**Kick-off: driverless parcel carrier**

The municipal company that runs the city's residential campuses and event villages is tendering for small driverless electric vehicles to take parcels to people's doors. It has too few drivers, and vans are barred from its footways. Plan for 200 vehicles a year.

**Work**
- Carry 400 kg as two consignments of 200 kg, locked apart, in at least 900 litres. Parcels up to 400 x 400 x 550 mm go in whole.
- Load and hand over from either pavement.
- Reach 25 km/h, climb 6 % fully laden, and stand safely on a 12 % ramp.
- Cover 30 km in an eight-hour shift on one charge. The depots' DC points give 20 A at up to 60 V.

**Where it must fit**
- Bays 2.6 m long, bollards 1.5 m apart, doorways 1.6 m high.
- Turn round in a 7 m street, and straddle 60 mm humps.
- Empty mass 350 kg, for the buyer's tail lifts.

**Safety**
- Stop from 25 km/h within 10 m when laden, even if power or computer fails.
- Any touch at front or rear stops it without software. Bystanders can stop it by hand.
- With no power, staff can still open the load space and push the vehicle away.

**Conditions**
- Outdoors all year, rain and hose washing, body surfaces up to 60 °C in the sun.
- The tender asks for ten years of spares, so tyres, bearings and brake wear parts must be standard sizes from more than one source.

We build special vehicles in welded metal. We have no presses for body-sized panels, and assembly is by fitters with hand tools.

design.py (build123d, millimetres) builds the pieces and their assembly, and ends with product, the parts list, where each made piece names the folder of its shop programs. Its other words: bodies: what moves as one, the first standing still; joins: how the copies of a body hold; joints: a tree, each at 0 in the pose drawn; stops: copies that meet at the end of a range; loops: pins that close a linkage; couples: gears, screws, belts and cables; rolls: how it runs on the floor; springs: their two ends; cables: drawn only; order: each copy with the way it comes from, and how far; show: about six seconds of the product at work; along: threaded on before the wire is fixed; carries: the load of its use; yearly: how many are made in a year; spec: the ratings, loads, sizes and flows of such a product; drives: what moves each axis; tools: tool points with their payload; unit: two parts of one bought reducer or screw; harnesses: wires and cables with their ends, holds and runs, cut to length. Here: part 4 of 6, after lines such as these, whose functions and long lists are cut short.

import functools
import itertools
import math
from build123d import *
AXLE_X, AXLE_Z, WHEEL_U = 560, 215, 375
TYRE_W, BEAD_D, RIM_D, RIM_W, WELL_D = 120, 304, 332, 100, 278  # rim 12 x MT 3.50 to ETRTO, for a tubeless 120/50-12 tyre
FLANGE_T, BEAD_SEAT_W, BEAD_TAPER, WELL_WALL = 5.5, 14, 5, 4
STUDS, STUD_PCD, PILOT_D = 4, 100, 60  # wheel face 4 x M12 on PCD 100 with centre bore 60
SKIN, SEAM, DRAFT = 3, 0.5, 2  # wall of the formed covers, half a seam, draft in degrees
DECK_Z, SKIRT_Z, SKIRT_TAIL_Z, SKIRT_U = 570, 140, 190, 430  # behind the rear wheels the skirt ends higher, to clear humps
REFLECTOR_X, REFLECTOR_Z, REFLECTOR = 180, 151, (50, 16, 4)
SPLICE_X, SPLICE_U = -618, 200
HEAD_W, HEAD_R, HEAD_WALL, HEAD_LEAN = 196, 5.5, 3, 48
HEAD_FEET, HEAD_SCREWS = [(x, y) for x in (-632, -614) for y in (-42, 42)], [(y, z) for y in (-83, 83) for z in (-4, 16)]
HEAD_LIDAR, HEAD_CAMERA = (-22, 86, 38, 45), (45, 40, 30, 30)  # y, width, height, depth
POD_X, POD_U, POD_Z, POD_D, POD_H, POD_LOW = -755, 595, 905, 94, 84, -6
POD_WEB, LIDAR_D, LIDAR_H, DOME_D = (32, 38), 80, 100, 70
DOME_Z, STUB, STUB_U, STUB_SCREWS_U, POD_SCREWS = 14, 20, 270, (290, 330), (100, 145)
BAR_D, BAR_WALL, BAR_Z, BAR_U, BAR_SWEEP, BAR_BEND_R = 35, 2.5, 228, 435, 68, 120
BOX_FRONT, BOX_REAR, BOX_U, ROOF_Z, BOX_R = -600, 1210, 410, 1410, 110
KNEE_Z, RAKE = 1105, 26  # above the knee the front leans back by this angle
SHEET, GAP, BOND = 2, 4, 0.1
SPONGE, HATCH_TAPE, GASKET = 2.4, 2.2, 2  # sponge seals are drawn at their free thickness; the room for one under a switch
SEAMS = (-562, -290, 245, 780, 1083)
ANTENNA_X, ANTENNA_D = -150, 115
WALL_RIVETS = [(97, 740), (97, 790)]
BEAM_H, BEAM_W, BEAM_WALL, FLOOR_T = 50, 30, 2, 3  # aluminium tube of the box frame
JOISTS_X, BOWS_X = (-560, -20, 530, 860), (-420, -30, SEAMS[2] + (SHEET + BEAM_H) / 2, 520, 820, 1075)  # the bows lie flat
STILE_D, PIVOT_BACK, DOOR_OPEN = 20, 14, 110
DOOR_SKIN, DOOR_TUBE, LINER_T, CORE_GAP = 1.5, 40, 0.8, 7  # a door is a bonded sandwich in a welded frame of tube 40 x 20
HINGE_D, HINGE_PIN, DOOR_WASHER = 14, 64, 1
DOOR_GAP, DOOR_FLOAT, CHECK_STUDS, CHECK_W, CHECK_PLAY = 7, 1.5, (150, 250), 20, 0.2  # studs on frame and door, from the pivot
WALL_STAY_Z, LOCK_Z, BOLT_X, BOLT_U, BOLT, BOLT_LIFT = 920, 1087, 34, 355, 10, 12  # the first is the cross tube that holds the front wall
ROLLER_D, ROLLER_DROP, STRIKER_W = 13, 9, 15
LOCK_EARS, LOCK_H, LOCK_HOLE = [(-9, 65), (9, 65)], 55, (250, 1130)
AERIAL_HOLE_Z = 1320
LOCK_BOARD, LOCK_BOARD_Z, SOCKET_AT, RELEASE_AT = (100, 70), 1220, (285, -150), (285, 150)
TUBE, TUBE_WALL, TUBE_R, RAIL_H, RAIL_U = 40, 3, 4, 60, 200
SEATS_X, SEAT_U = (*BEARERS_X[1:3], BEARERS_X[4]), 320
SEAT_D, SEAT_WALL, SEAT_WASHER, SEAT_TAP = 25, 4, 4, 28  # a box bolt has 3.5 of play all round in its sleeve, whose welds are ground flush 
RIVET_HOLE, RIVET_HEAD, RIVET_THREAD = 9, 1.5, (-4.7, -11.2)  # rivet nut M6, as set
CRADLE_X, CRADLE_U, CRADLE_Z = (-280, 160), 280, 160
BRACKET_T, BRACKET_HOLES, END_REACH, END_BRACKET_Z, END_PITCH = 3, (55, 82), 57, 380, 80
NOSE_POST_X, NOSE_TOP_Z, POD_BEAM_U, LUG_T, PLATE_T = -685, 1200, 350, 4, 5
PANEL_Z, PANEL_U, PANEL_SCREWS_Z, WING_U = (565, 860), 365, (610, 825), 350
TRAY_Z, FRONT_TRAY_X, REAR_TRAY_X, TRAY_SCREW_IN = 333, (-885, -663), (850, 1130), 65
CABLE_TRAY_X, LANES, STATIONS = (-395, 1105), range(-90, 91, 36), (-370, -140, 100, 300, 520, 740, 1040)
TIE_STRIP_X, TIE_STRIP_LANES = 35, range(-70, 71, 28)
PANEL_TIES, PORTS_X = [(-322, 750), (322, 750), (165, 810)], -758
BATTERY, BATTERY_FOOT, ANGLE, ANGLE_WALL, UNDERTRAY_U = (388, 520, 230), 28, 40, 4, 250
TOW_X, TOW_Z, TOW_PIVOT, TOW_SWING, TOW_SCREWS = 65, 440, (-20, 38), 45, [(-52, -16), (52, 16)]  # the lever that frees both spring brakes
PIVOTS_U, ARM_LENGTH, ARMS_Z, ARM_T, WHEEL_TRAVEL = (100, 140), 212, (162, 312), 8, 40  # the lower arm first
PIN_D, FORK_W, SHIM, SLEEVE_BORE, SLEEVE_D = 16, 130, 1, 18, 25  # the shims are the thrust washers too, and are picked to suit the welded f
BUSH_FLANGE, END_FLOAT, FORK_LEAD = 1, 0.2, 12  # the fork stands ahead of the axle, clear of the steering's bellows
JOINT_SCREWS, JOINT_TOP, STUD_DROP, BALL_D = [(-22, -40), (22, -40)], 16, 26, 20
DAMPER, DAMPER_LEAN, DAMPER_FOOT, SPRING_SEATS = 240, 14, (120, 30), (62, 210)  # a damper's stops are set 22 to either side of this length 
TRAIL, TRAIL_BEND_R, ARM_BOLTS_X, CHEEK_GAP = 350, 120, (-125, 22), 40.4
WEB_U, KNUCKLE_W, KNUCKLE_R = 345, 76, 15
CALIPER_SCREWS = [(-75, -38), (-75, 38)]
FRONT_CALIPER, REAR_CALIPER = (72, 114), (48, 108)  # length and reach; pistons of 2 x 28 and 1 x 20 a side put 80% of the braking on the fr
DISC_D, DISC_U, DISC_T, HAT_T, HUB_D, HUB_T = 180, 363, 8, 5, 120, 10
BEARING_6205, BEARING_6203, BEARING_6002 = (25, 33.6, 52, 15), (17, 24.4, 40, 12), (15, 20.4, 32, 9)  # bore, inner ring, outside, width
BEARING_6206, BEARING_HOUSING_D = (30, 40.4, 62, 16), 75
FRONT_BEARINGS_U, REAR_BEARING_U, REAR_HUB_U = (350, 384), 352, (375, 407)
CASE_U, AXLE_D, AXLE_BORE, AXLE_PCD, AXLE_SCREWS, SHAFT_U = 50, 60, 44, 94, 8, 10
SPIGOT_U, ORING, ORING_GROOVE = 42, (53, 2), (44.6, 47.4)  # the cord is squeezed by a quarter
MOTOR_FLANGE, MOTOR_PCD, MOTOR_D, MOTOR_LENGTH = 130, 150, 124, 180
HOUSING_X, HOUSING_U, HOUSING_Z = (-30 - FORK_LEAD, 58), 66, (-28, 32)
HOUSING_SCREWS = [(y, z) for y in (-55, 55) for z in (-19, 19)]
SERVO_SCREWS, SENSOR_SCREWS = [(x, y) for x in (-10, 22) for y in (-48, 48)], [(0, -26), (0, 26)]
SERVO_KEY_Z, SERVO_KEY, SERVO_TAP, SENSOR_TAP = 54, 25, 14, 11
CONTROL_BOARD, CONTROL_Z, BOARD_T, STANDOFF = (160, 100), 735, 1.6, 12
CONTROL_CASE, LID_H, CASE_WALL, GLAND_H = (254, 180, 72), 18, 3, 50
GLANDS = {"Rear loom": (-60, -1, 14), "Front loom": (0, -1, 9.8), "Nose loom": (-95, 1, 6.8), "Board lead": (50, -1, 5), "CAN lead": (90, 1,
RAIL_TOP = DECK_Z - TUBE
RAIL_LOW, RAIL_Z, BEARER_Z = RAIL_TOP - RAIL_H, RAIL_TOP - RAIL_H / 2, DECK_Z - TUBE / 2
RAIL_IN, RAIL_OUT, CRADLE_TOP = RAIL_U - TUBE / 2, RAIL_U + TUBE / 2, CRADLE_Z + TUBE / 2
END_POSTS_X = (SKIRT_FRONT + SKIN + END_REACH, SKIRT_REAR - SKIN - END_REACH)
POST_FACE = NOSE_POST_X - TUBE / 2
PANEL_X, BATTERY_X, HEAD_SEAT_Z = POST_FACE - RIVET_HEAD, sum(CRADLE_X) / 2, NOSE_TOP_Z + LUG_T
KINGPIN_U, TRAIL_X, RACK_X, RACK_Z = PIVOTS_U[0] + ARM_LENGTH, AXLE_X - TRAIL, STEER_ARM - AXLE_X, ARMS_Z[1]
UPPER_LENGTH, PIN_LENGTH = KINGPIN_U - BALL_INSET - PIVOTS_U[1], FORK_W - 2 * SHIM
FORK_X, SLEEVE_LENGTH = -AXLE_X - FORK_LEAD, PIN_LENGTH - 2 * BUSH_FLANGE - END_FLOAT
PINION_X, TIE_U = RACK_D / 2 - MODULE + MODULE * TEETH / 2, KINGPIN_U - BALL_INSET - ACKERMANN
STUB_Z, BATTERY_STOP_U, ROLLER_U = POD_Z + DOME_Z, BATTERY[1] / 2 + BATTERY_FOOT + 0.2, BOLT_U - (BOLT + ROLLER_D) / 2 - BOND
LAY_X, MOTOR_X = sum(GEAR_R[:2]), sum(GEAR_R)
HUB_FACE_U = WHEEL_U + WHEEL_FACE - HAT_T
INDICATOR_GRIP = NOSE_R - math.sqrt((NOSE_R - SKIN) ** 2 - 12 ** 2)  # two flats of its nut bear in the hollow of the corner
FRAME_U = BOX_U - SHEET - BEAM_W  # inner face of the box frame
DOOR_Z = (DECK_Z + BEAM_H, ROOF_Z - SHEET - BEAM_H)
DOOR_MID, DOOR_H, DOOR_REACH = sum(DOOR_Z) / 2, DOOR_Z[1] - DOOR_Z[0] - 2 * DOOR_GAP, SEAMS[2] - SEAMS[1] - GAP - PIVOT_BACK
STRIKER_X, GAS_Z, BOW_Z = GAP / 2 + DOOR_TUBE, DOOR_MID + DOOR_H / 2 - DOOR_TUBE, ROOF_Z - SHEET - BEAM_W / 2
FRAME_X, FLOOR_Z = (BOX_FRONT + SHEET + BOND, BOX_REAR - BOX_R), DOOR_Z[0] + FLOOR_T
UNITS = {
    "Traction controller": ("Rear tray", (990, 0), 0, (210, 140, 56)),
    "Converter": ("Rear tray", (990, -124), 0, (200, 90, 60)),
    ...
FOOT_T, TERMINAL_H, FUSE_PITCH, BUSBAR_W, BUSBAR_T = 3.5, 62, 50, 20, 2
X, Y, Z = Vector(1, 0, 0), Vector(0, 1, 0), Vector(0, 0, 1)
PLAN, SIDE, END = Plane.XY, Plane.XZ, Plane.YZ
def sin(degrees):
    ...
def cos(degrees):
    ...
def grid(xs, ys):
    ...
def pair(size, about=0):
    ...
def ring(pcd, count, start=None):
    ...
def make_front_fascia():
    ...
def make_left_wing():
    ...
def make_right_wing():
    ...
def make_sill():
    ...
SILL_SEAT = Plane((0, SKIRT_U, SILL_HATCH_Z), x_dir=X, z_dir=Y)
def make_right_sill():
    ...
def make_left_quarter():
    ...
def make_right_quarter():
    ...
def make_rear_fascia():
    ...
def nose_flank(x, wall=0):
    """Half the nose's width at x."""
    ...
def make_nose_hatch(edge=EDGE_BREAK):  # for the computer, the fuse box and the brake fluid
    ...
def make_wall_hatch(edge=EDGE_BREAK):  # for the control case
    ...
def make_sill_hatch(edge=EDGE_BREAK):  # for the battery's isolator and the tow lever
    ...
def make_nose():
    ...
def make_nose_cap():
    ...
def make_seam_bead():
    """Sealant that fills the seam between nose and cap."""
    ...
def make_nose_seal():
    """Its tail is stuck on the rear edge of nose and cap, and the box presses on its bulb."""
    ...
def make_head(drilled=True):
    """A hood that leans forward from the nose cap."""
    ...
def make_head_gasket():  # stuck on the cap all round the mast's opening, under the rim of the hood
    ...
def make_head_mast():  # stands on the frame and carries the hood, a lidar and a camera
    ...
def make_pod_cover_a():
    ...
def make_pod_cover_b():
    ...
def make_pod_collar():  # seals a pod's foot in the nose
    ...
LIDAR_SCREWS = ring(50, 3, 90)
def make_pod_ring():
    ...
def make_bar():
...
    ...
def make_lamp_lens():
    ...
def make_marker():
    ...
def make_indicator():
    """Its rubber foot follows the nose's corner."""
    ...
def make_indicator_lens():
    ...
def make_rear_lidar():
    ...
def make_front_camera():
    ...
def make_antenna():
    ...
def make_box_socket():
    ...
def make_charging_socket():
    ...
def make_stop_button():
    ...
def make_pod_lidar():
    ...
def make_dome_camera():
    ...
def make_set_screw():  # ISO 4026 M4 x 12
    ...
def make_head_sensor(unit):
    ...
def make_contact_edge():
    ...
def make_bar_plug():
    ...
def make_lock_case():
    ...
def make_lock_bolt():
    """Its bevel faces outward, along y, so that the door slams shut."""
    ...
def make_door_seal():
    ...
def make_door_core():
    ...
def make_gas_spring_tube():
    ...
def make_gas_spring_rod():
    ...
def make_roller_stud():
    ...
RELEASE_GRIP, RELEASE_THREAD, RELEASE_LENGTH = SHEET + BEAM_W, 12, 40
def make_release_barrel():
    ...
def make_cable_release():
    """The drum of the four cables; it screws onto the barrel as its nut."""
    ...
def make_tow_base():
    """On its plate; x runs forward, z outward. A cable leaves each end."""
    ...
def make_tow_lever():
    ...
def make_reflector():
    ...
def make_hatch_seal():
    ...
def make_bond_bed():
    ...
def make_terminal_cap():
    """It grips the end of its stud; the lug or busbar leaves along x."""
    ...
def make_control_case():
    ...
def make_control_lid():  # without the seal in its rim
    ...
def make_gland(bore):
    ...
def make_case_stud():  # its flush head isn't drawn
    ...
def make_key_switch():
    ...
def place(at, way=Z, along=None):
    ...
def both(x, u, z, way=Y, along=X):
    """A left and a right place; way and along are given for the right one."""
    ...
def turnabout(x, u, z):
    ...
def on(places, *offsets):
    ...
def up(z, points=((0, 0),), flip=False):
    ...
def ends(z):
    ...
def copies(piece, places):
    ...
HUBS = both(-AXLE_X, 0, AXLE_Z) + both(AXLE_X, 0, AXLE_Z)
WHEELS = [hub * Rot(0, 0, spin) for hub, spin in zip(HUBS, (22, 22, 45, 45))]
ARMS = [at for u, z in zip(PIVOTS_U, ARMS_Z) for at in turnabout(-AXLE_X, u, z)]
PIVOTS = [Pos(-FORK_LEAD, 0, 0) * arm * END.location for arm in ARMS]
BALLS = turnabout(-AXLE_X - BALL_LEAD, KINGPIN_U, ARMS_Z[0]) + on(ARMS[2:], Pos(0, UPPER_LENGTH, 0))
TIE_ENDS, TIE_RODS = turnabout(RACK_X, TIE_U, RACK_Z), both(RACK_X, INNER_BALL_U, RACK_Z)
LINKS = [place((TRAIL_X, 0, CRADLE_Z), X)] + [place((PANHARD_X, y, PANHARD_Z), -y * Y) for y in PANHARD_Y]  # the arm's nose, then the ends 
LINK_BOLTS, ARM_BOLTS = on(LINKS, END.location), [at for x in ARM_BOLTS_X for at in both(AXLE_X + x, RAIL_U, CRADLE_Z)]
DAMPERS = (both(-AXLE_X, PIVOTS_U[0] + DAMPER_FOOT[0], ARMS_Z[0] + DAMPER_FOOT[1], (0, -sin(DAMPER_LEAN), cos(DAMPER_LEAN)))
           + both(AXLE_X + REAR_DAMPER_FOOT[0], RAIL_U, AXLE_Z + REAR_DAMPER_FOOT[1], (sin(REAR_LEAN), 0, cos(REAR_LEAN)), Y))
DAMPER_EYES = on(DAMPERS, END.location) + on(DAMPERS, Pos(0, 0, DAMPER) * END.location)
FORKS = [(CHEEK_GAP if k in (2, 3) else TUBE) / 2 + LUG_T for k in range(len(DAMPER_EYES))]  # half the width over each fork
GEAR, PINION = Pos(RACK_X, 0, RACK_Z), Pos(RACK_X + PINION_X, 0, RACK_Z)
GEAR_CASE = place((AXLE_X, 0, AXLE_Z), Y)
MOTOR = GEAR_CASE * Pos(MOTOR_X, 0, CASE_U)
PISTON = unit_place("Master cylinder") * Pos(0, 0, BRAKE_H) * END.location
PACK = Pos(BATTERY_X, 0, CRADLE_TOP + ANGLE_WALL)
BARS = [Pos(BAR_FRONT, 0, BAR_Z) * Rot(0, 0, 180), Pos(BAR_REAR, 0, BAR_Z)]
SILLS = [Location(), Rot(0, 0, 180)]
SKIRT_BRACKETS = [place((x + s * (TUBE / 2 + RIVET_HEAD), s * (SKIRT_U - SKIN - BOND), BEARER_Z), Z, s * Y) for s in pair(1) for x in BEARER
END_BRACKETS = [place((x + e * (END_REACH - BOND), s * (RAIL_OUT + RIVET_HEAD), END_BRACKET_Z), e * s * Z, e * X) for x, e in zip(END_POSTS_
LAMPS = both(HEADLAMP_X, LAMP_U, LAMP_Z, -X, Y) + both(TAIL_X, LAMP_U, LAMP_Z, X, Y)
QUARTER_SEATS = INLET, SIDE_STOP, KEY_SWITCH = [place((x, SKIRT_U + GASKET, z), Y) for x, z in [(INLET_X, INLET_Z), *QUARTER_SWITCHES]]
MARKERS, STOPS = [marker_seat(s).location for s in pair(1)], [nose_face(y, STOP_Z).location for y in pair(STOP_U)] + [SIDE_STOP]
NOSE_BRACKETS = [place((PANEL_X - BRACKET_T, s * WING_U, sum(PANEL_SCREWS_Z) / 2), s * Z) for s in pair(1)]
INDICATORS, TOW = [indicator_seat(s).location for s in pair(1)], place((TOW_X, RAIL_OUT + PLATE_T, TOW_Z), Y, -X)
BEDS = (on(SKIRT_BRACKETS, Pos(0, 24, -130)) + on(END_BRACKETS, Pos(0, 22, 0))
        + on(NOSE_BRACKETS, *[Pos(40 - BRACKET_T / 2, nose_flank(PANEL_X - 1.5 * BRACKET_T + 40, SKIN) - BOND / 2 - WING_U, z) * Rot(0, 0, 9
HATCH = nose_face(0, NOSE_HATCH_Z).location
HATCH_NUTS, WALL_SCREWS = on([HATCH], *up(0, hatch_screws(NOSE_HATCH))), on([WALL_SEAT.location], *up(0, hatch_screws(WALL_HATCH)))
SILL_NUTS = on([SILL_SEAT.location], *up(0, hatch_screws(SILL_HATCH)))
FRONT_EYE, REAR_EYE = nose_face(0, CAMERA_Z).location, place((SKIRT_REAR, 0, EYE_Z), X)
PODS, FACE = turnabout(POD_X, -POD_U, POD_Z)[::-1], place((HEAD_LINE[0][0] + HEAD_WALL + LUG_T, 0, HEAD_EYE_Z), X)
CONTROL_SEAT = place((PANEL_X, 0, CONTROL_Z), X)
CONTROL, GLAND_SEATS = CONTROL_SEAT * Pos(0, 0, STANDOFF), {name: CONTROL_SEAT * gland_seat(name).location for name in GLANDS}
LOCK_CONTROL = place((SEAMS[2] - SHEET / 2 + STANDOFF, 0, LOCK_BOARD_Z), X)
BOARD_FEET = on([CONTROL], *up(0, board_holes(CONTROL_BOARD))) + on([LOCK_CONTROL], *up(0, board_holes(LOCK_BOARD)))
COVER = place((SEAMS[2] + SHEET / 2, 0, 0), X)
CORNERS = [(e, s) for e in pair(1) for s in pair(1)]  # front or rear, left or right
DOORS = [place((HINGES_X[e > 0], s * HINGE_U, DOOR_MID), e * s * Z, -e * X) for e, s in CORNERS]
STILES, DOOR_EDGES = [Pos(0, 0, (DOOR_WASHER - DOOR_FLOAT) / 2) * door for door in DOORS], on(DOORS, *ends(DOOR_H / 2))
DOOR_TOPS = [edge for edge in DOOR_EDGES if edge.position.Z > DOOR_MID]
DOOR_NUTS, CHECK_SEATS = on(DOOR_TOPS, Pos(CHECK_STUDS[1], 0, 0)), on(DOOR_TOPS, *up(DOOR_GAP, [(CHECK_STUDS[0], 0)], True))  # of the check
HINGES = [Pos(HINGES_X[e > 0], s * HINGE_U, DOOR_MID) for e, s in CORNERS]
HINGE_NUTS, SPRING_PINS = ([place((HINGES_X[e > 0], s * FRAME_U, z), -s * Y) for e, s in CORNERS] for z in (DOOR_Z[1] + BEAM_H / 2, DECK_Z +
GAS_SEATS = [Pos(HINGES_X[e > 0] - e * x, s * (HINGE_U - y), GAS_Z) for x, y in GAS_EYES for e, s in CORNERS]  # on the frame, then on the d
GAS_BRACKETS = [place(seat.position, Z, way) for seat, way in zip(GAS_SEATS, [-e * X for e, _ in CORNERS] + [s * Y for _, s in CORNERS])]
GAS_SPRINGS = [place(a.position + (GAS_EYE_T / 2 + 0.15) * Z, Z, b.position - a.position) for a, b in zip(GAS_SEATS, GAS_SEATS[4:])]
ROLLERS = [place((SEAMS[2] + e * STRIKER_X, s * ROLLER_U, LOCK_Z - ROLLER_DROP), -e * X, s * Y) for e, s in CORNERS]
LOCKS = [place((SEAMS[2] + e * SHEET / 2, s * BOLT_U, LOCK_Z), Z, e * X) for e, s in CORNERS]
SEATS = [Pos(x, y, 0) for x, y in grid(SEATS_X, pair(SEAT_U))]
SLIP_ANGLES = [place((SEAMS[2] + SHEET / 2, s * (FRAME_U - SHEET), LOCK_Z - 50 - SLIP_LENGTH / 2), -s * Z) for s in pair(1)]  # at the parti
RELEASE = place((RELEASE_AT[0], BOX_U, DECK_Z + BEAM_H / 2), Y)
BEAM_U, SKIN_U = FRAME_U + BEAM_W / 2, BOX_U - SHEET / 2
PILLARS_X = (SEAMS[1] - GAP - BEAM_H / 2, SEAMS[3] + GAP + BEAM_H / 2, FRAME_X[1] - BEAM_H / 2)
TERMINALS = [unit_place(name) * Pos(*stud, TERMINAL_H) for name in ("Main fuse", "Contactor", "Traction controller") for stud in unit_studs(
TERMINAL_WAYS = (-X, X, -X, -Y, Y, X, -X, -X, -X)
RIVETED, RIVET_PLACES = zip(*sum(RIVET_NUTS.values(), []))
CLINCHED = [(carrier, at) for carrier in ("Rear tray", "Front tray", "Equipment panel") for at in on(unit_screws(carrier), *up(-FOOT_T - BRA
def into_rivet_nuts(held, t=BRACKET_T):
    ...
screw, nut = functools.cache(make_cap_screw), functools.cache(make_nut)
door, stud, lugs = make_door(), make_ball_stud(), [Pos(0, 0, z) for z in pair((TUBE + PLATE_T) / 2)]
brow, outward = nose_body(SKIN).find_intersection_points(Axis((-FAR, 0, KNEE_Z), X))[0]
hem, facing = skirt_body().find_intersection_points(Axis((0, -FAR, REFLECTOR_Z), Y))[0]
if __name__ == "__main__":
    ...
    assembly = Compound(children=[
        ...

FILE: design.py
        *copies(make_guard_stay(), [place((x, s * RAIL_OUT, 0), s * X, s * Y) for e, s in CORNERS for x in pair(GUARD_STAY_X, e * AXLE_X)]),  # Guard stay
        TOW * make_lever_plate(),  # Lever plate
        Pos(0, 0, RAIL_TOP) * make_cable_tray(),  # Cable tray
        Pos(-AXLE_X, 0, RAIL_LOW + TUBE_R) * make_tie_strip(),  # Tie strip
        *copies(make_crush_tube(), on(up(BAR_Z, grid(END_POSTS_X, pair(RAIL_U))), END.location)),  # Crush tube
        *copies(make_crush_tube(), [at for u in STUB_SCREWS_U for at in both(NOSE_POST_X - TUBE, u, STUB_Z, X, Y)]),  # Crush tube
        *copies(make_crush_tube(), ARM_BOLTS),  # Crush tube
        *copies(make_seat_sleeve(), on(SEATS, *up(BEARER_Z))),  # Seat sleeve
        *copies(nut(8, 14, 6.5), on([PACK], *up(-ANGLE_WALL, BATTERY_FEET, True))),  # Weld nut
        *copies(make_rivet_nut(), RIVET_PLACES),  # Rivet nut

        *copies(make_pivot_sleeve(), on(PIVOTS, *up(-SLEEVE_LENGTH / 2))),  # Pivot sleeve
        *copies(make_bush(PIN_D, PIN_D + 2, 17, 24, BUSH_FLANGE), on(PIVOTS, *ends(SLEEVE_LENGTH / 2))),  # Pivot bush
        *copies(make_pivot_pin(), on(PIVOTS, *up(-PIN_LENGTH / 2))),  # Pivot pin
        *copies(make_ring(10.2, SLEEVE_D, SHIM), on(PIVOTS, *ends(PIN_LENGTH / 2))),  # Pivot shim
        *copies(make_hex_bolt(25), on(PIVOTS, *ends(FORK_W / 2 + PLATE_T))),  # Pivot bolt
        *copies(make_lower_wishbone(), [ARMS[0] * Rot(0, 180, 0), ARMS[1]]),  # Lower wishbone
        *copies(make_upper_wishbone(), [ARMS[2] * Rot(0, 180, 0), ARMS[3]]),  # Upper wishbone
        *copies(make_wishbone_rib(), on(ARMS[:2], *[place((x, 0, 0), X) for x in pair((TUBE + LUG_T) / 2)])),  # Wishbone rib
        *copies(make_ball_joint(), BALLS),  # Ball joint
        *copies(stud, BALLS),  # Ball stud

        *copies(make_hex_bolt(20), on(BALLS, *up(-ARM_T / 2, JOINT_SCREWS, True))),  # Joint screw
        Pos(-AXLE_X, -KINGPIN_U, AXLE_Z) * make_left_knuckle(),  # Left knuckle
        Pos(-AXLE_X, KINGPIN_U, AXLE_Z) * make_right_knuckle(),  # Right knuckle
        *copies(make_stub_axle(), HUBS[:2]),  # Stub axle
        *copies(nut(12, collar=3.6), on(BALLS + TIE_ENDS, *up(-STUD_DROP - ARM_T, flip=True))),  # Stud nut
        *copies(make_damper_body(), DAMPERS[:2]),  # Damper body
        *copies(make_damper_rod(), DAMPERS[:2]),  # Damper rod
        *copies(make_damper_spring(9), on(DAMPERS[:2], *up(SPRING_SEATS[0]))),  # Damper spring
        *copies(make_damper_body(True), DAMPERS[2:]),  # Rear damper body
        *copies(make_damper_rod(True), DAMPERS[2:]),  # Rear damper rod
        *copies(make_damper_spring(11), on(DAMPERS[2:], *up(SPRING_SEATS[0]))),  # Rear damper spring
        *copies(make_eye_ball(*DAMPER_BALL), on(DAMPERS[2:], *up(0), *up(DAMPER))),  # Rear damper ball
        *copies(make_hex_bolt(65), [eye * ends(half)[0] for eye, half in zip(DAMPER_EYES, FORKS)]),  # Damper bolt
        *copies(nut(10, collar=3), [eye * ends(half)[1] for eye, half in zip(DAMPER_EYES, FORKS)]),  # Damper nut

        GEAR * make_steering_housing(),  # Steering housing
        *copies(make_rack_bush(), both(RACK_X, HOUSING_U, RACK_Z)),  # Rack bush
        GEAR * SIDE.location * make_rack(),  # Rack
        PINION * make_pinion(),  # Pinion
        PINION * Pos(0, 0, PINION_BORES[2][1]) * make_inner_ring(BEARING_6002),  # Lower pinion bearing inner
        PINION * Pos(0, 0, PINION_BORES[2][1]) * make_outer_ring(BEARING_6002),  # Lower pinion bearing outer
        PINION * Pos(0, 0, PINION_BORES[0][1]) * make_inner_ring(BEARING_6203),  # Upper pinion bearing inner
        PINION * Pos(0, 0, PINION_BORES[0][1]) * make_outer_ring(BEARING_6203),  # Upper pinion bearing outer
        PINION * key_seat(SERVO_KEY_Z).offset(4).location * make_key(SERVO_KEY, 5, 5),  # Pinion key
        PINION * Pos(0, 0, PINION_BLANK[0][1] - 3) * make_ring(0, 6, 3),  # Pinion magnet
        PINION * Pos(0, 0, HOUSING_Z[1]) * make_steering_servo(),  # Steering servo
        PINION * Pos(0, 0, HOUSING_Z[1]) * make_worm_wheel(),  # Worm wheel
        *copies(screw(6, 20), on([PINION], *up(HOUSING_Z[1] + 8, SERVO_SCREWS))),  # Servo screw
        PINION * Pos(0, 0, HOUSING_Z[0]) * make_angle_sensor(),  # Angle sensor
        *copies(screw(4, 12), on([PINION], *up(HOUSING_Z[0] - 3, SENSOR_SCREWS, True))),  # Angle sensor screw
        *copies(screw(8, 20), on([GEAR * END.location], *up(HOUSING_X[0] - PLATE_T, HOUSING_SCREWS, True))),  # Housing screw
        *copies(make_inner_joint(), TIE_RODS),  # Inner joint
        *copies(make_tie_rod(), TIE_RODS),  # Tie rod
        *copies(make_bellows(), both(RACK_X, 0, RACK_Z)),  # Bellows
        *copies(nut(12, height=6), both(RACK_X, TIE_U - 56, RACK_Z)),  # Toe nut
        *copies(make_tie_rod_end(), TIE_ENDS),  # Tie rod end
        *copies(stud, TIE_ENDS),  # Tie stud

        Pos(0, 0, CRADLE_Z) * make_trailing_arm(),  # Trailing arm
        *copies(make_hex_bolt(65), on(ARM_BOLTS, *up(CHEEK_GAP / 2 + LUG_T))),  # Arm bolt
        *copies(nut(10, collar=3), on(ARM_BOLTS, *up(-CHEEK_GAP / 2 - LUG_T, flip=True))),  # Arm nut
        LINKS[1] * make_panhard_rod(),  # Panhard rod
        *copies(make_link_eye(), LINKS),  # Link eye
        *copies(make_eye_ball(*LINK_BALL), LINKS),  # Link ball
        *copies(make_hex_bolt(70, 12), on(LINK_BOLTS, *up(TUBE / 2 + PLATE_T))),  # Link bolt
        *copies(nut(12, collar=3.6), on(LINK_BOLTS, *up(-TUBE / 2 - PLATE_T, flip=True))),  # Link nut
        *copies(make_axle_cheek(), [place((AXLE_X, y, AXLE_Z), -Y) for mid in pair(RAIL_U) for y in pair((CHEEK_GAP + LUG_T) / 2, mid)]),  # Axle cheek
        *copies(make_axle_tube(), HUBS[2:]),  # Axle tube
        *copies(make_bearing_housing(), HUBS[2:]),  # Bearing housing
        *copies(make_axle_flange(), on(HUBS[2:], *up(CASE_U))),  # Axle flange
        *copies(make_caliper_bracket(), on(HUBS[2:], *up(WEB_U))),  # Caliper bracket
        *copies(screw(8, 25), on(HUBS[2:], *up(FLANGE_U, ring(AXLE_PCD, AXLE_SCREWS)))),  # Axle screw
        *copies(make_o_ring(), on(HUBS[2:], *up(sum(ORING_GROOVE) / 2))),  # Axle O-ring
        *copies(make_shaft_seal_seal(), on(HUBS[2:], *up(REAR_BEARING_U - 1, flip=True))),  # Shaft seal
        *copies(make_half_shaft(), WHEELS[2:]),  # Half shaft
        *copies(make_circlip(), on(HUBS[2:], *up(CIRCLIP_U))),  # Circlip
        *copies(make_hub_spacer(), on(HUBS[2:], *up(CIRCLIP_U))),  # Hub spacer
        GEAR_CASE * make_gear_case(),  # Gear case
        GEAR_CASE * make_differential(),  # Differential
        *copies(make_side_gear(), WHEELS[2:]),  # Side gear
        GEAR_CASE * Pos(LAY_X, 0, 0) * make_lay_gear(),  # Lay gear
        GEAR_CASE * Pos(MOTOR_X, 0, 0) * make_input_pinion(),  # Input pinion
        MOTOR * make_motor_stator(),  # Motor stator
        MOTOR * make_motor_rotor(),  # Motor rotor
        MOTOR * Pos(0, 0, MOTOR_LENGTH) * make_parking_brake(),  # Parking brake
        *copies(screw(8, 25), on([MOTOR], *up(10, ring(MOTOR_PCD, 4)))),  # Motor screw

        *copies(make_inner_ring(BEARING_6205), on(HUBS[:2], *up(INNER_U), *up(OUTER_U))),  # Wheel bearing inner
        *copies(make_outer_ring(BEARING_6205), on(HUBS[:2], *up(INNER_U), *up(OUTER_U))),  # Wheel bearing outer
        *copies(make_inner_ring(BEARING_6206), on(HUBS[2:], *up(REAR_BEARING_U))),  # Axle bearing inner
        *copies(make_outer_ring(BEARING_6206), on(HUBS[2:], *up(REAR_BEARING_U))),  # Axle bearing outer
        *copies(make_bearing_spacer(), on(HUBS[:2], *up(INNER_U + BEARING_6205[3]))),  # Bearing spacer
        *copies(make_front_hub(), WHEELS[:2]),  # Front hub
        *copies(make_rear_hub(), WHEELS[2:]),  # Rear hub
        *copies(make_ring(21, 33, 3), on(HUBS[:2], *up(WASHER_U))),  # Hub washer
        *copies(make_ring(21, 42, 3), on(HUBS[2:], *up(REAR_HUB_U[1]))),  # Rear hub washer
        *copies(nut(20, 30, 12), on(HUBS[:2], *up(WASHER_U + 3)) + on(HUBS[2:], *up(REAR_HUB_U[1] + 3))),  # Hub nut
        *copies(make_wheel_stud(), on(WHEELS, *up(HUB_FACE_U - HUB_T, ring(STUD_PCD, STUDS), True))),  # Wheel stud
        *copies(make_brake_disc(), WHEELS),  # Brake disc
        *copies(make_caliper(*FRONT_CALIPER), HUBS[:2]),  # Caliper
        *copies(make_caliper(*REAR_CALIPER), HUBS[2:]),  # Rear caliper
        *copies(screw(8, 20), on(HUBS, *up(WEB_U - ARM_T, CALIPER_SCREWS, True))),  # Caliper screw
        *copies(make_wheel(), on(WHEELS, *up(WHEEL_U))),  # Wheel
        *copies(make_tyre(), on(WHEELS, *up(WHEEL_U))),  # Tyre
        *copies(make_valve(), on(WHEELS, place((WELL_WALL - WELL_D / 2, 0, WHEEL_U), X))),  # Valve
        *copies(make_wheel_nut(), on(WHEELS, *up(WHEEL_U + WHEEL_TOP, ring(STUD_PCD, STUDS)))),  # Wheel nut
        *copies(make_wheel_cap(), on(WHEELS, *up(WHEEL_U + WHEEL_TOP))),  # Wheel cap

        Pos(0, 0, TRAY_Z) * make_front_tray(),  # Front tray
        Pos(0, 0, TRAY_Z) * make_rear_tray(),  # Rear tray
        Pos(0, 0, TRAY_Z - BRACKET_T) * make_brake_bed(),  # Brake bed
        *copies(screw(6, 16), into_rivet_nuts("tray")),  # Tray screw
        place((PANEL_X, 0, 0), X) * make_equipment_panel(),  # Equipment panel
        *copies(screw(6, 16), into_rivet_nuts("panel")),  # Panel screw
        unit_place("Traction controller") * make_unit("Traction controller"),  # Traction controller
        unit_place("Converter") * make_unit("Converter"),  # Converter
        unit_place("Main fuse") * make_unit("Main fuse"),  # Main fuse
        unit_place("Contactor") * make_unit("Contactor"),  # Contactor
        unit_place("Brake servo") * make_unit("Brake servo"),  # Brake servo
        unit_place("Master cylinder") * make_unit("Master cylinder"),  # Master cylinder
        unit_place("Backup battery") * make_unit("Backup battery"),  # Backup battery
        unit_place("Fuse box") * make_unit("Fuse box"),  # Fuse box
        unit_place("Radar") * make_unit("Radar"),  # Radar
        unit_place("Computer") * make_unit("Computer"),  # Computer
        unit_place("Router") * make_unit("Router"),  # Router
        unit_place("Inertial unit") * make_unit("Inertial unit"),  # Inertial unit
        unit_place("Loudspeaker") * make_unit("Loudspeaker"),  # Loudspeaker
        *copies(make_clinch_nut(5), [at for _, at in CLINCHED]),  # Unit nut
        *copies(screw(5, 10), on([at for _, at in CLINCHED], *up(-FOOT_T - BRACKET_T, flip=True))),  # Unit screw
        *copies(screw(5, 16), unit_screws("Brake bed")),  # Brake screw
        PISTON * make_pushrod(),  # Pushrod
        PISTON * make_brake_piston(),  # Brake piston
        TERMINALS[1] * make_fuse_busbar(),  # Fuse busbar
        TERMINALS[3] * Rot(0, 0, -90) * make_controller_busbar(),  # Controller busbar
        *copies(make_flange_nut(8), on(TERMINALS, *up(BUSBAR_T))),  # Terminal nut
        *copies(make_terminal_cap(), [place(at.position, Z, way) for at, way in zip(TERMINALS, TERMINAL_WAYS)]),  # Terminal cap
        CONTROL_SEAT * make_control_case(),  # Control case
        CONTROL_SEAT * make_control_lid(),  # Control lid
        *copies(screw(4, 25), on([CONTROL_SEAT], *up(CONTROL_CASE[2] + LID_H, LID_SCREWS))),  # Lid screw
        *copies(make_case_stud(), on([CONTROL_SEAT], *up(0, CASE_FEET))),  # Case stud
        *copies(nut(5, collar=1.5), on([CONTROL_SEAT], *up(FOOT_T, CASE_FEET))),  # Case nut
        GLAND_SEATS["Rear loom"] * make_gland(GLANDS["Rear loom"][2]),  # Rear loom gland
        GLAND_SEATS["Front loom"] * make_gland(GLANDS["Front loom"][2]),  # Front loom gland
        GLAND_SEATS["Nose loom"] * make_gland(GLANDS["Nose loom"][2]),  # Nose loom gland
        GLAND_SEATS["Board lead"] * make_gland(GLANDS["Board lead"][2]),  # Board lead gland
        GLAND_SEATS["CAN lead"] * make_gland(GLANDS["CAN lead"][2]),  # CAN lead gland
        *copies(nut(20, 24, 4), on(GLAND_SEATS.values(), *up(-CASE_WALL, flip=True))),  # Gland nut
        CONTROL * make_control_board(),  # Control board
        LOCK_CONTROL * make_lock_board(),  # Lock board
        *copies(make_ring(3, 4.2, STANDOFF), on(BOARD_FEET[4:], *up(-STANDOFF))),  # Standoff
        *copies(screw(3, 6), on(BOARD_FEET, *up(BOARD_T))),  # Board screw
        PACK * make_battery(),  # Traction battery
        *copies(screw(8, 16), on([PACK], *up(BRACKET_T, BATTERY_FEET))),  # Battery screw
        Pos(0, 0, CRADLE_Z - TUBE / 2 - RIVET_HEAD) * make_undertray(),  # Undertray
        *copies(screw(6, 16), into_rivet_nuts("undertray", SHEET)),  # Undertray screw
        TOW * make_tow_base(),  # Tow lever base
        TOW * make_tow_lever(),  # Tow lever
        *copies(screw(6, 10), on([TOW], *up(BRACKET_T, TOW_SCREWS))),  # Lever screw

        Location() * make_front_fascia(),  # Front fascia
        Location() * make_left_wing(),  # Left wing
        Location() * make_right_wing(),  # Right wing
        Location() * make_sill(),  # Sill
        Location() * make_right_sill(),  # Right sill
        *copies(make_reflector(), on(SILLS, *[place(hem + BOND * facing + x * X, facing) for x in pair(REFLECTOR_X)])),  # Reflector
        Location() * make_left_quarter(),  # Left quarter
        Location() * make_right_quarter(),  # Right quarter
        Location() * make_rear_fascia(),  # Rear fascia
        *copies(make_skirt_bracket(), SKIRT_BRACKETS),  # Skirt bracket
        *copies(screw(6, 16), into_rivet_nuts("skirt")),  # Skirt screw
        *copies(make_end_bracket(), END_BRACKETS),  # End bracket
        *copies(screw(6, 16), into_rivet_nuts("fascia")),  # Fascia screw
        *copies(make_lamp_body(), LAMPS[:2]),  # Headlamp
        *copies(make_lamp_lens(), LAMPS[:2]),  # Headlamp lens
        *copies(make_lamp_body(), LAMPS[2:]),  # Tail lamp
        *copies(make_lamp_lens(), LAMPS[2:]),  # Tail lamp lens
        REAR_EYE * make_rear_lidar(),  # Rear lidar
        INLET * make_charging_socket(),  # Charging socket
        *copies(make_ring(22.2, 29.5, SPONGE), on(QUARTER_SEATS, *up(-SPONGE))),  # Panel gasket
        Location() * make_nose(),  # Nose
        Location() * make_nose_cap(),  # Nose cap
        Location() * make_seam_bead(),  # Seam bead
        Location() * make_nose_seal(),  # Nose seal
        *copies(make_splice(), [place((SPLICE_X, s * nose_flank(SPLICE_X, SKIN + BOND), KNEE_Z), (sin(DRAFT), -s * cos(DRAFT), 0), Z) for s in pair(1)]),  # Splice
        *copies(make_splice(), [place(brow - 4 * BOND * outward + y * Y, -outward, y * Y) for y in pair(SPLICE_U)]),  # Splice
        *copies(make_nose_bracket(), NOSE_BRACKETS),  # Nose bracket
        *copies(make_bond_bed(), BEDS),  # Bond bed
        *copies(make_rivet_nut(), HATCH_NUTS),  # Rivet nut
        HATCH * Pos(0, 0, RIVET_HEAD) * make_hatch_seal(),  # Hatch seal
        HATCH * Pos(0, 0, RIVET_HEAD) * make_nose_hatch(),  # Nose hatch
        *copies(make_rivet_nut(), SILL_NUTS),  # Rivet nut
        SILL_SEAT.offset(RIVET_HEAD).location * make_sill_hatch(),  # Sill hatch
        *copies(screw(6, 16), on(HATCH_NUTS + SILL_NUTS, *up(RIVET_HEAD + SHEET))),  # Hatch screw
        *copies(screw(6, 12), [at for z in PANEL_SCREWS_Z for at in both(PANEL_X, WING_U, z, X, Y)]),  # Nose screw
        *copies(make_clinch_nut(6), [at for z in PANEL_SCREWS_Z for at in both(PANEL_X - 2 * BRACKET_T, WING_U, z, -X, Y)]),  # Nose nut
        *copies(make_marker(), MARKERS),  # Marker lamp
        *copies(make_indicator(), INDICATORS),  # Indicator
        *copies(make_indicator_lens(), INDICATORS),  # Indicator lens
        FRONT_EYE * make_front_camera(),  # Front camera
        *copies(make_stop_button(), STOPS),  # Stop button
        KEY_SWITCH * make_key_switch(),  # Key switch
        *copies(nut(22, 27, 5), on(STOPS[:2], *up(-SKIN, flip=True)) + on([SIDE_STOP, KEY_SWITCH], *up(-SKIN - GASKET, flip=True))),  # Stop button nut
        *copies(nut(20, 24, 4), on([*LAMPS, REAR_EYE, *MARKERS, FRONT_EYE], *up(-SKIN, flip=True))),  # Panel nut
        *copies(make_bar(), BARS),  # Bar
        *copies(make_front_stay(), both(END_POSTS_X[0] - TUBE / 2, RAIL_U, BAR_Z, -X, Y)),  # Front stay
        *copies(make_rear_stay(), both(END_POSTS_X[1] + TUBE / 2, RAIL_U, BAR_Z, X, Y)),  # Rear stay
        *copies(make_hex_bolt(60), both(END_POSTS_X[0] + TUBE / 2, RAIL_U, BAR_Z, X, Y) + both(END_POSTS_X[1] - TUBE / 2, RAIL_U, BAR_Z, -X, Y)),  # Stay bolt
        *copies(make_contact_edge(), BARS),  # Contact edge
        *copies(make_bar_plug(), on(BARS, *both(-BAR_SWEEP, BAR_U, 0, (-1, 1, 0), Z))),  # Bar plug
        *copies(make_pod_ring(), PODS),  # Pod ring
        *copies(make_pod_stub(), both(POD_X, 0, STUB_Z)),  # Pod stub
        *copies(make_pod_cover_a(), PODS),  # Pod cover A
        *copies(make_pod_cover_b(), PODS),  # Pod cover B
        *copies(make_pod_collar(), PODS),  # Pod collar
        *copies(screw(4, 10), on(PODS, *[place((s * (STUB / 2 + 2), y, DOME_Z), s * X) for s in pair(1) for y in POD_SCREWS])),  # Pod cover screw
        *copies(make_hex_bolt(60), [at for u in STUB_SCREWS_U for at in both(POST_FACE, u, STUB_Z, X, Y)]),  # Pod screw
        *copies(make_pod_lidar(), on(PODS, *up(POD_WEB[1]))),  # Pod lidar
        *copies(screw(4, 12), on(PODS, *up(POD_WEB[0], LIDAR_SCREWS, True))),  # Lidar screw
        *copies(make_dome_camera(), on(PODS, *up(DOME_Z))),  # Dome camera
        *copies(make_set_screw(), on(PODS, *[place((s * POD_D / 2, 0, DOME_Z), s * X) for s in pair(1)])),  # Dome screw
        Location() * make_head(),  # Head
        Location() * make_head_gasket(),  # Head gasket
        Location() * make_head_mast(),  # Head mast
        *copies(screw(6, 12), up(NOSE_TOP_Z, HEAD_FEET, True)),  # Head screw
        *copies(make_clinch_nut(6), up(HEAD_SEAT_Z + LUG_T, HEAD_FEET)),  # Head nut
        FACE * make_head_sensor(HEAD_LIDAR),  # Head lidar
        FACE * make_head_sensor(HEAD_CAMERA),  # Head camera
        *copies(screw(3, 10), on([FACE], *up(-LUG_T, sensor_screws(HEAD_LIDAR) + sensor_screws(HEAD_CAMERA), True))),  # Sensor screw
        *copies(screw(4, 8), on([FACE], *up(-LUG_T - HEAD_WALL, HEAD_SCREWS, True))),  # Hood screw

        Pos(0, -BEAM_U, DECK_Z + BEAM_H / 2) * make_left_box_sill(),  # Left box sill
        Pos(0, BEAM_U, DECK_Z + BEAM_H / 2) * make_right_box_sill(),  # Right box sill
        Pos(0, -BEAM_U, DOOR_Z[1] + BEAM_H / 2) * make_left_cant_rail(),  # Left cant rail
        Pos(0, BEAM_U, DOOR_Z[1] + BEAM_H / 2) * make_right_cant_rail(),  # Right cant rail
        *copies(make_seat_tube(), up(DECK_Z + BEAM_H / 2, grid(SEATS_X, [0]))),  # Seat tube
        *copies(make_cross_tube(), up(DECK_Z + BEAM_H / 2, grid(JOISTS_X, [0])) + on(up(BOW_Z, grid(BOWS_X, [0])), Rot(0, 90, 0)) + up(WALL_STAY_Z, [(FRAME_X[0] + BEAM_W / 2, 0)])),  # Cross tube
        *copies(make_pillar(), up(DOOR_Z[0], grid(PILLARS_X, pair(BEAM_U)))),  # Pillar
        *copies(make_front_pillar(), up(DOOR_Z[0], grid([FRAME_X[0] + BEAM_H / 2], pair(BEAM_U)))),  # Front pillar
        *copies(make_raked_pillar(), on(up(KNEE_Z, grid([frame_rake_x(KNEE_Z) + BEAM_H / 2 / cos(RAKE)], pair(BEAM_U))), Rot(0, RAKE, 0))),  # Raked pillar
        *copies(make_seat_insert(), on(SEATS, *up(DECK_Z + BEAM_WALL))),  # Seat insert
        Pos(0, 0, FLOOR_Z) * make_floor(),  # Floor
        *copies(make_door_landing(), turnabout(SEAMS[2], FRAME_U, 0)),  # Door landing
        Pos(SEAMS[2], 0, 0) * make_partition(),  # Partition
        *copies(make_slip_angle(), SLIP_ANGLES),  # Slip angle
        place((0, -SKIN_U, 0), -Y) * make_side_skin(),  # Side skin
        place((0, SKIN_U, 0), -Y) * make_right_side_skin(),  # Right side skin
        *copies(make_front_panel(), [place((0, y, 0), -Y) for y in pair(SKIN_U)]),  # Front panel
        *copies(make_rear_panel(), [place((0, y, 0), -Y) for y in pair(SKIN_U)]),  # Rear panel
        Location() * make_front_wall(),  # Front wall
        WALL_SEAT.location * make_wall_hatch(),  # Wall hatch
        *copies(screw(6, 12), on(WALL_SCREWS, *up(SHEET))),  # Wall screw
        *copies(make_clinch_nut(6), on(WALL_SCREWS, *up(-SHEET, flip=True))),  # Wall nut
        Location() * make_rear_wall(),  # Rear wall
        *copies(make_wall_rivet(), on([END.location], *up(BOX_REAR, WALL_RIVETS))),  # Wall rivet
        Pos(0, 0, ROOF_Z) * make_roof(),  # Roof

        Pos(ANTENNA_X, 0, ROOF_Z) * make_antenna(),  # Antenna
        Pos(*SOCKET_AT, FLOOR_Z) * make_box_socket(),  # Box socket
        Pos(*RELEASE_AT, FLOOR_Z) * make_gland(8),  # Floor gland
        RELEASE * make_release_barrel(),  # Release barrel
        RELEASE * ends(RELEASE_GRIP)[0] * make_cable_release(),  # Cable release
        *copies(nut(20, 24, 4), up(ROOF_Z - SHEET, [(ANTENNA_X, 0)], True) + up(DOOR_Z[0], [SOCKET_AT], True) + on([INLET], *up(-SKIN - GASKET, flip=True))),  # Panel nut
        *copies(nut(20, 24, 4), up(DOOR_Z[0], [RELEASE_AT], True) + on(INDICATORS, *up(-INDICATOR_GRIP, flip=True))),  # Panel nut
        *copies(door, DOORS[:2]),  # Front door
        *copies(door, DOORS[2:]),  # Rear door
        *copies(make_door_stile(), STILES),  # Door stile
        *copies(make_door_rail(), on(DOORS, *ends(DOOR_RAIL_Z))),  # Door rail
        *copies(make_lock_stile(), on(DOORS, Pos(LOCK_STILE_X, 0, 0))),  # Lock stile
        *copies(make_door_core(), DOORS),  # Door core
        *copies(make_door_liner(), [place(at.position - s * (STILE_D + LINER_T) / 2 * Y, e * Y, -e * X) for at, (e, s) in zip(DOORS, CORNERS)]),  # Door liner
        *copies(make_bush(HINGE_D, HINGE_D + 2, 12, 22, BUSH_FLANGE), on(STILES, *ends(STILE_LENGTH / 2))),  # Door bush
        *copies(make_ring(HINGE_D, 20, DOOR_WASHER), on(HINGES, *up(DOOR_Z[0] - DOOR_MID))),  # Door washer
        *copies(make_door_pin(), on(HINGES, *ends(DECK_Z + BEAM_H / 2 - DOOR_MID)[::-1])),  # Door pin
        *copies(make_spring_pin(), SPRING_PINS),  # Spring pin
        *copies(make_rivet_nut(), HINGE_NUTS + DOOR_NUTS),  # Rivet nut
        *copies(screw(6, 25), on(HINGE_NUTS, *up(RIVET_HEAD))),  # Door screw
        *copies(make_door_check(), on(DOOR_TOPS, Pos(CHECK_STUDS[0], 0, DOOR_GAP / 2))),  # Door check
        *copies(make_check_stud(), CHECK_SEATS + GAS_SEATS),  # Check stud
        *copies(make_check_pin(), DOOR_NUTS),  # Check pin
        *copies(screw(6, 8), on(CHECK_SEATS, *up(-SHEET, flip=True))),  # Check screw
        *copies(make_spring_bracket(), GAS_BRACKETS[:4]),  # Spring bracket
        *copies(make_spring_lug(), GAS_BRACKETS[4:]),  # Spring lug
        *copies(make_gas_spring_tube(), GAS_SPRINGS),  # Gas spring tube
        *copies(make_gas_spring_rod(), GAS_SPRINGS),  # Gas spring rod
        *copies(screw(6, 10), on(GAS_SEATS, *up(-LUG_T, flip=True))),  # Eye screw
        *copies(make_door_seal(), DOORS),  # Door seal
        *copies(make_striker(), ROLLERS),  # Striker
        *copies(make_roller_stud(), ROLLERS),  # Roller stud
        *copies(make_ring(7.1, ROLLER_D, 9), on(ROLLERS, *up(3))),  # Striker roller
        *copies(nut(5, collar=1.5), on(ROLLERS, *up(-LUG_T, flip=True))),  # Roller nut
        *copies(make_lock_case(), LOCKS),  # Lock case
        *copies(make_lock_bolt(), [place((SEAMS[2] + e * BOLT_X, s * BOLT_U, LOCK_Z), Z, s * X) for e, s in CORNERS]),  # Lock bolt
        *copies(screw(4, 16), on(on(LOCKS[2:], END.location), *up(BRACKET_T, LOCK_EARS))),  # Lock screw
        *copies(screw(4, 10), on([COVER], *up(SHEET, COVER_SCREWS))),  # Cover screw
        *copies(screw(4, 12), on([COVER], *up(SHEET, DUCT_SCREWS))),  # Duct screw
        *copies(nut(4, collar=1.8), on(on(LOCKS[:2], END.location), *up(BRACKET_T, LOCK_EARS)) + on([COVER], *up(-SHEET, COVER_SCREWS, True), *up(-2 * SHEET, DUCT_SCREWS, True))),  # Lock nut
        COVER * make_board_cover(),  # Board cover
        *copies(make_lock_duct(), [place((SEAMS[2] + e * SHEET / 2, 0, LOCK_HOLE[1]), e * X, s * Y) for e, s in CORNERS]),  # Lock duct
        *copies(make_grommet(), both(SEAMS[2] + SHEET / 2, *LOCK_HOLE, X, Y) + [place((SEAMS[2] + SHEET / 2, 0, AERIAL_HOLE_Z), X)]),  # Grommet
        *copies(make_ring(10.5, 28, SEAT_WASHER), on(SEATS, *up(RAIL_TOP, flip=True))),  # Box washer
        *copies(make_hex_bolt(70), on(SEATS, *up(RAIL_TOP - SEAT_WASHER, flip=True))),  # Box bolt
    ])


# ---- The product

def n(name, *numbers):
    return [f"{name}-{k}" for k in numbers or (1,)]


def upto(name, last, first=1):
    return n(name, *range(first, last + 1))


def nth(name, k, each):
    """The copies of set k, where each set has so many."""
    return upto(name, k * each, (k - 1) * each + 1)


def spot(at, x=0, y=0, z=0):
    return [round(v, 3) for v in (at * Pos(x, y, z)).position]


def aim(at, x=0, y=0, z=0):
    return [round(b - a, 4) for a, b in zip(at.position, (at * Pos(x, y, z)).position)]


# Wiring
# 51.2 V: traction battery with its isolator (the service disconnect, behind the sill hatch), SB175, fuse 80 A, contactor, traction controller (65 A, 200 A for seconds).
# The battery has fused outlets for the converter (20 A) and for the controller's key input (5 A), which precharges it before the contactor shuts.
# Its fused inlet (25 A) is dead until a plug closes the pilot contact; the battery then bars driving. It reports charge and temperatures on CAN.
# Key switch: one pole wakes the traction battery, the other the backup battery. With the key out, every outlet of both is dead.
# 13.8 V: converter (50 A) and backup battery (60 A), fuse box: steering servo 30 A, brake servo 20 A, computer with its sensors 20 A, control board 7.5 A.
# Each of these feeds ends in a screwed M23 or M40 plug, a latched Deutsch DT or DTP plug, or a potted lead: all IP67.
# Traction motor: phases, encoder, thermistor and parking brake are on the traction controller. The angle sensor is on the steering servo.
# Control board: contactor coil, head, tail, stop and reversing lamps, indicators (front, side and rear), supply of the box. Lock board: four lock coils, pulsed one at a time, four door switches, satellite receiver.
# Stop loop: two channels with staggered test pulses run through the three stop buttons and both contact edges, and each holds a force-guided relay.
# The relays in series feed SAFE: contactor, traction enable, steering enable and the brake servo's holding magnet. When SAFE falls, the spring puts
# 32 bar on the discs (2260 N at the front tyres and 580 at the rear: 3.6 m/s2 laden, under 8 m from 25 km/h; at any load the front axle would lock first),
# the steering holds its line for 3 s and goes dead, and the parking brake falls in at rest.
# The lidars stop the vehicle short of people. The contact edges give 8, which is a stop from 0.07 m/s: within 0.3 m of anything it creeps at 0.05.
# To back off, one more force-guided relay bridges the pressed edge, for 10 s and only for a creep away from it; the buttons and the other edge stay in the loop.
# Without power the tow lever frees both spring brakes. The brake servo reports it, and the vehicle does not drive until it is back.
# Drive CAN, screened twisted pair with its screens on the ground core: computer (ended), control board with a short stub to the brake servo, steering servo,
# traction battery, traction controller (ended). The box has a bus of its own, ended on the two boards; the control board is the gateway.
# Lidars, cameras, radar, router and inertial unit take power and data from the computer. Each loom is potted where it passes its gland.
def stop_nets(first, second):
    return [f"LOOP{channel}{k}" for channel in "AB" for k in (first, second)]


def tail_nets(side):
    return ["+12V", "TAIL", "STOP", side, "REVERSE"]


CAN, BODY_BUS = ["CANH", "CANL", "GND"], ["+12V", "GND", "BODYH", "BODYL"]
CONTROL_SOCKETS = {"J1": ["VIN", "GND"], "J2": [*BODY_BUS, *CAN, "SAFE", "GND", "SAFE", "GND", "SAFE", "COIL", *stop_nets(3, 4), *stop_nets(4, 5), ""],
                   "J3": [*CAN, "SAFE", "+12V", "HEAD1", "+12V", "HEAD2", *stop_nets(2, 3)], "J4": [*stop_nets(0, 2), "+12V", "LEFT", "+12V", "RIGHT"], "J5": [*CAN, ""],
                   "J6": tail_nets("LEFT") + tail_nets("RIGHT")}
LOCK_SOCKETS = {"J1": ["VIN", *BODY_BUS[1:]], **{f"J{k + 1}": [net for j in (k, k + 2) for net in ("+12V", f"LOCK{j}", f"SHUT{j}", "GND")] for k in (1, 2)}, "J4": BODY_BUS}
COLOURS = {"+": "red", "VIN": "red", "GND": "black", "B-": "black", "CANH": "yellow", "CANL": "green", "BODYH": "yellow", "BODYL": "green",
           "LOOPA": "orange", "LOOPB": "brown", "SAFE": "violet", "SHUT": "white", "": "blue"}
FREE_LENGTHS = {
    "Battery cable": [215, 270, 205, 245, 520], "Converter cable": [350, 215, 160, 210, 170], "Motor cable": [86, 130, 390, 92, 94], "Encoder and brake cable": [235, 410],
    "Backup lead": [200], "Brake lead": [330], "Steering lead": [345, 245], "Computer lead": [170], "Board lead": [305, 160], "Angle sensor lead": [240],
    "Rear loom": [170, 300, 220, 150, 180, 100, 300, 255, 265, 230, 315, 200, 435, 205, 160, 170, 100, 175], "Front loom": [170, 52, 145, 350, 150, 370, 150, 200, 180],
    "Nose loom": [145, 140, 145, 220, 140, 365, 165, 255, 140, 165, 165], "Front edge lead": [60], "Rear edge lead": [100], "Box lead": [115, 180, 180, 170], "Receiver lead": [150, 425],
    "Left lock loom": [185, 205, 215], "Right lock loom": [185, 205, 215], "Radar cable": [185], "Router cable": [75], "Inertial cable": [225], "Front camera cable": [140],
    "Rear lidar cable": [295, 355], "Speaker lead": [75], "CAN lead": [150, 415], "Head lidar cable": [595, 125], "Head camera cable": [610, 125], "Left pod lidar cable": [410, 175],
    "Left dome camera cable": [358, 180], "Right pod lidar cable": [410, 175], "Right dome camera cable": [358, 180], "Front left brake hose": [200, 200, 305],
    "Rear left brake hose": [245, 435, 240, 240], "Front right brake hose": [245, 305], "Rear right brake hose": [250, 365, 240, 240],
}


def plug(copy, by, at, out, row=None, **more):
    return {"on": copy, "by": by, "at": list(at), "out": list(out), "row": list(row or (X if abs(Vector(out).Y) > 0.9 else Y))} | more


def tie(copy, at, along):
    return {"tie": copy, "at": list(at), "along": list(along)}


def tape(copy, at, along):
    return {"by": "tape", "on": copy, "at": list(at), "along": list(along)}


def fork(at, along):
    return {"at": list(at), "along": list(along)}


def stem_end(copy, by, seat, back=16):
    return plug(copy, by, spot(seat, z=-back), aim(seat, z=-1), aim(seat, x=1))


def lug(copy, k, out):
    return plug(copy, "ring M8", spot(TERMINALS[k]), out, Z)


def lane(k, d, first, last):
    """Ties along a lane of the cable tray; station 0 is on the tie strip."""
    ties = [tie("Tie strip-1", (TIE_STRIP_X - AXLE_X, TIE_STRIP_LANES[k], RAIL_LOW + TUBE_R - BRACKET_T - d / 2 - 0.5), X)]
    ties += [tie("Cable tray-1", (x, LANES[k], RAIL_TOP - MUDGUARD_T - d / 2 - 0.5), X) for x in STATIONS]
    return {f"tie {j}": ties[j] for j in range(first, last + 1)}


def panel_tie(k, d):
    return tie("Equipment panel-1", (PANEL_X - BRACKET_T - (d + 1) / 2, *PANEL_TIES[k]), Z)


def gland(name):
    return {"gland": {"by": f"{name} gland-1", "at": spot(GLAND_SEATS[name], z=9), "along": list(Z)}}


def header(ref, board="Control board-1"):
    return {"board": board, "ref": ref, "fitted_in_place": True}


def colour(net):
    return next(own for start, own in COLOURS.items() if net.startswith(start))


def wire(net, size, amps, a, b):
    return [[net, a, b, f"{size} {colour(net)}", amps]]


def abreast(nets, amps, a, a_pin, b, b_pin=1):
    """Thin wires between two rows of pins."""
    return [wire(net, "AWG20", amps, f"{a}.{a_pin + k}", f"{b}.{b_pin + k}")[0] for k, net in enumerate(nets)]


def stop_chain(first, socket, pin, *devices, size="AWG20"):
    """Both channels of the stop loop, from four pins of a socket through the devices and back."""
    listed = []
    for channel, k in (("A", 0), ("B", 2)):
        pins = [f"{socket}.{pin + k}", *[f"{device}.{k + j}" for device in devices for j in (1, 2)], f"{socket}.{pin + k + 1}"]
        listed += [wire(f"LOOP{channel}{j}", size, 0.1, a, b)[0] for j, (a, b) in enumerate(zip(pins[::2], pins[1::2]), first)]
    return listed


def bus(nets, a, a_pin, b, b_pin=1):
    kind, d, amps = ("3x0.34", 5.2, 0.05) if nets is CAN else ("4x0.5", 6.2, 2)
    return {"kind": f"{kind} screened twisted pair cable", "d": d, "from": a, "to": b,
            "cores": [[net, str(a_pin + k), str(b_pin + k), colour(net), amps] for k, net in enumerate(nets)]}


def harness(name, after, ends, holds, runs, wires=(), cable=None, cover=None, buses=()):
    """From tie to tie along the tray a run lies straight; its other free lengths are listed."""
    lengths, laid = iter(FREE_LENGTHS.get(name, ())), []
    for run in runs:
        via, stops = [], (item for item in run[1:] if isinstance(item, str))
        for item in run[:-1]:
            if not isinstance(item, str):
                via.append(list(item))
            elif (stop := next(stops))[:4] == item[:4] == "tie ":
                via += [item, round(math.dist(holds[item]["at"], holds[stop]["at"])) + 4]
            else:
                via += [item, next(lengths, 0)]
        laid.append({"via": via + [run[-1]]} | ({"cover": cover} if cover else {}))
    cables = [cable | dict(zip(("from", "to"), ends))] if cable else list(buses)
    return {"name": name, "after": after, "ends": ends, "holds": holds, "runs": laid, "wires": sum(wires, []), "cables": cables}


def link(name, after, a, b, way=(), holds=None, **what):
    return harness(name, after, {"a": a, "b": b}, holds or {}, [["a", *way, "b"]], **what)


def both_poles(size, amps, plus="+12V", minus="GND", a="a", b="b"):
    return [wire(plus, size, amps, f"{a}.1", f"{b}.1"), wire(minus, size, amps, f"{a}.2", f"{b}.2")]


BACKUP_TOP, PACK_X = TRAY_Z + UNITS["Backup battery"][3][2], BATTERY_X + BATTERY[0] / 2
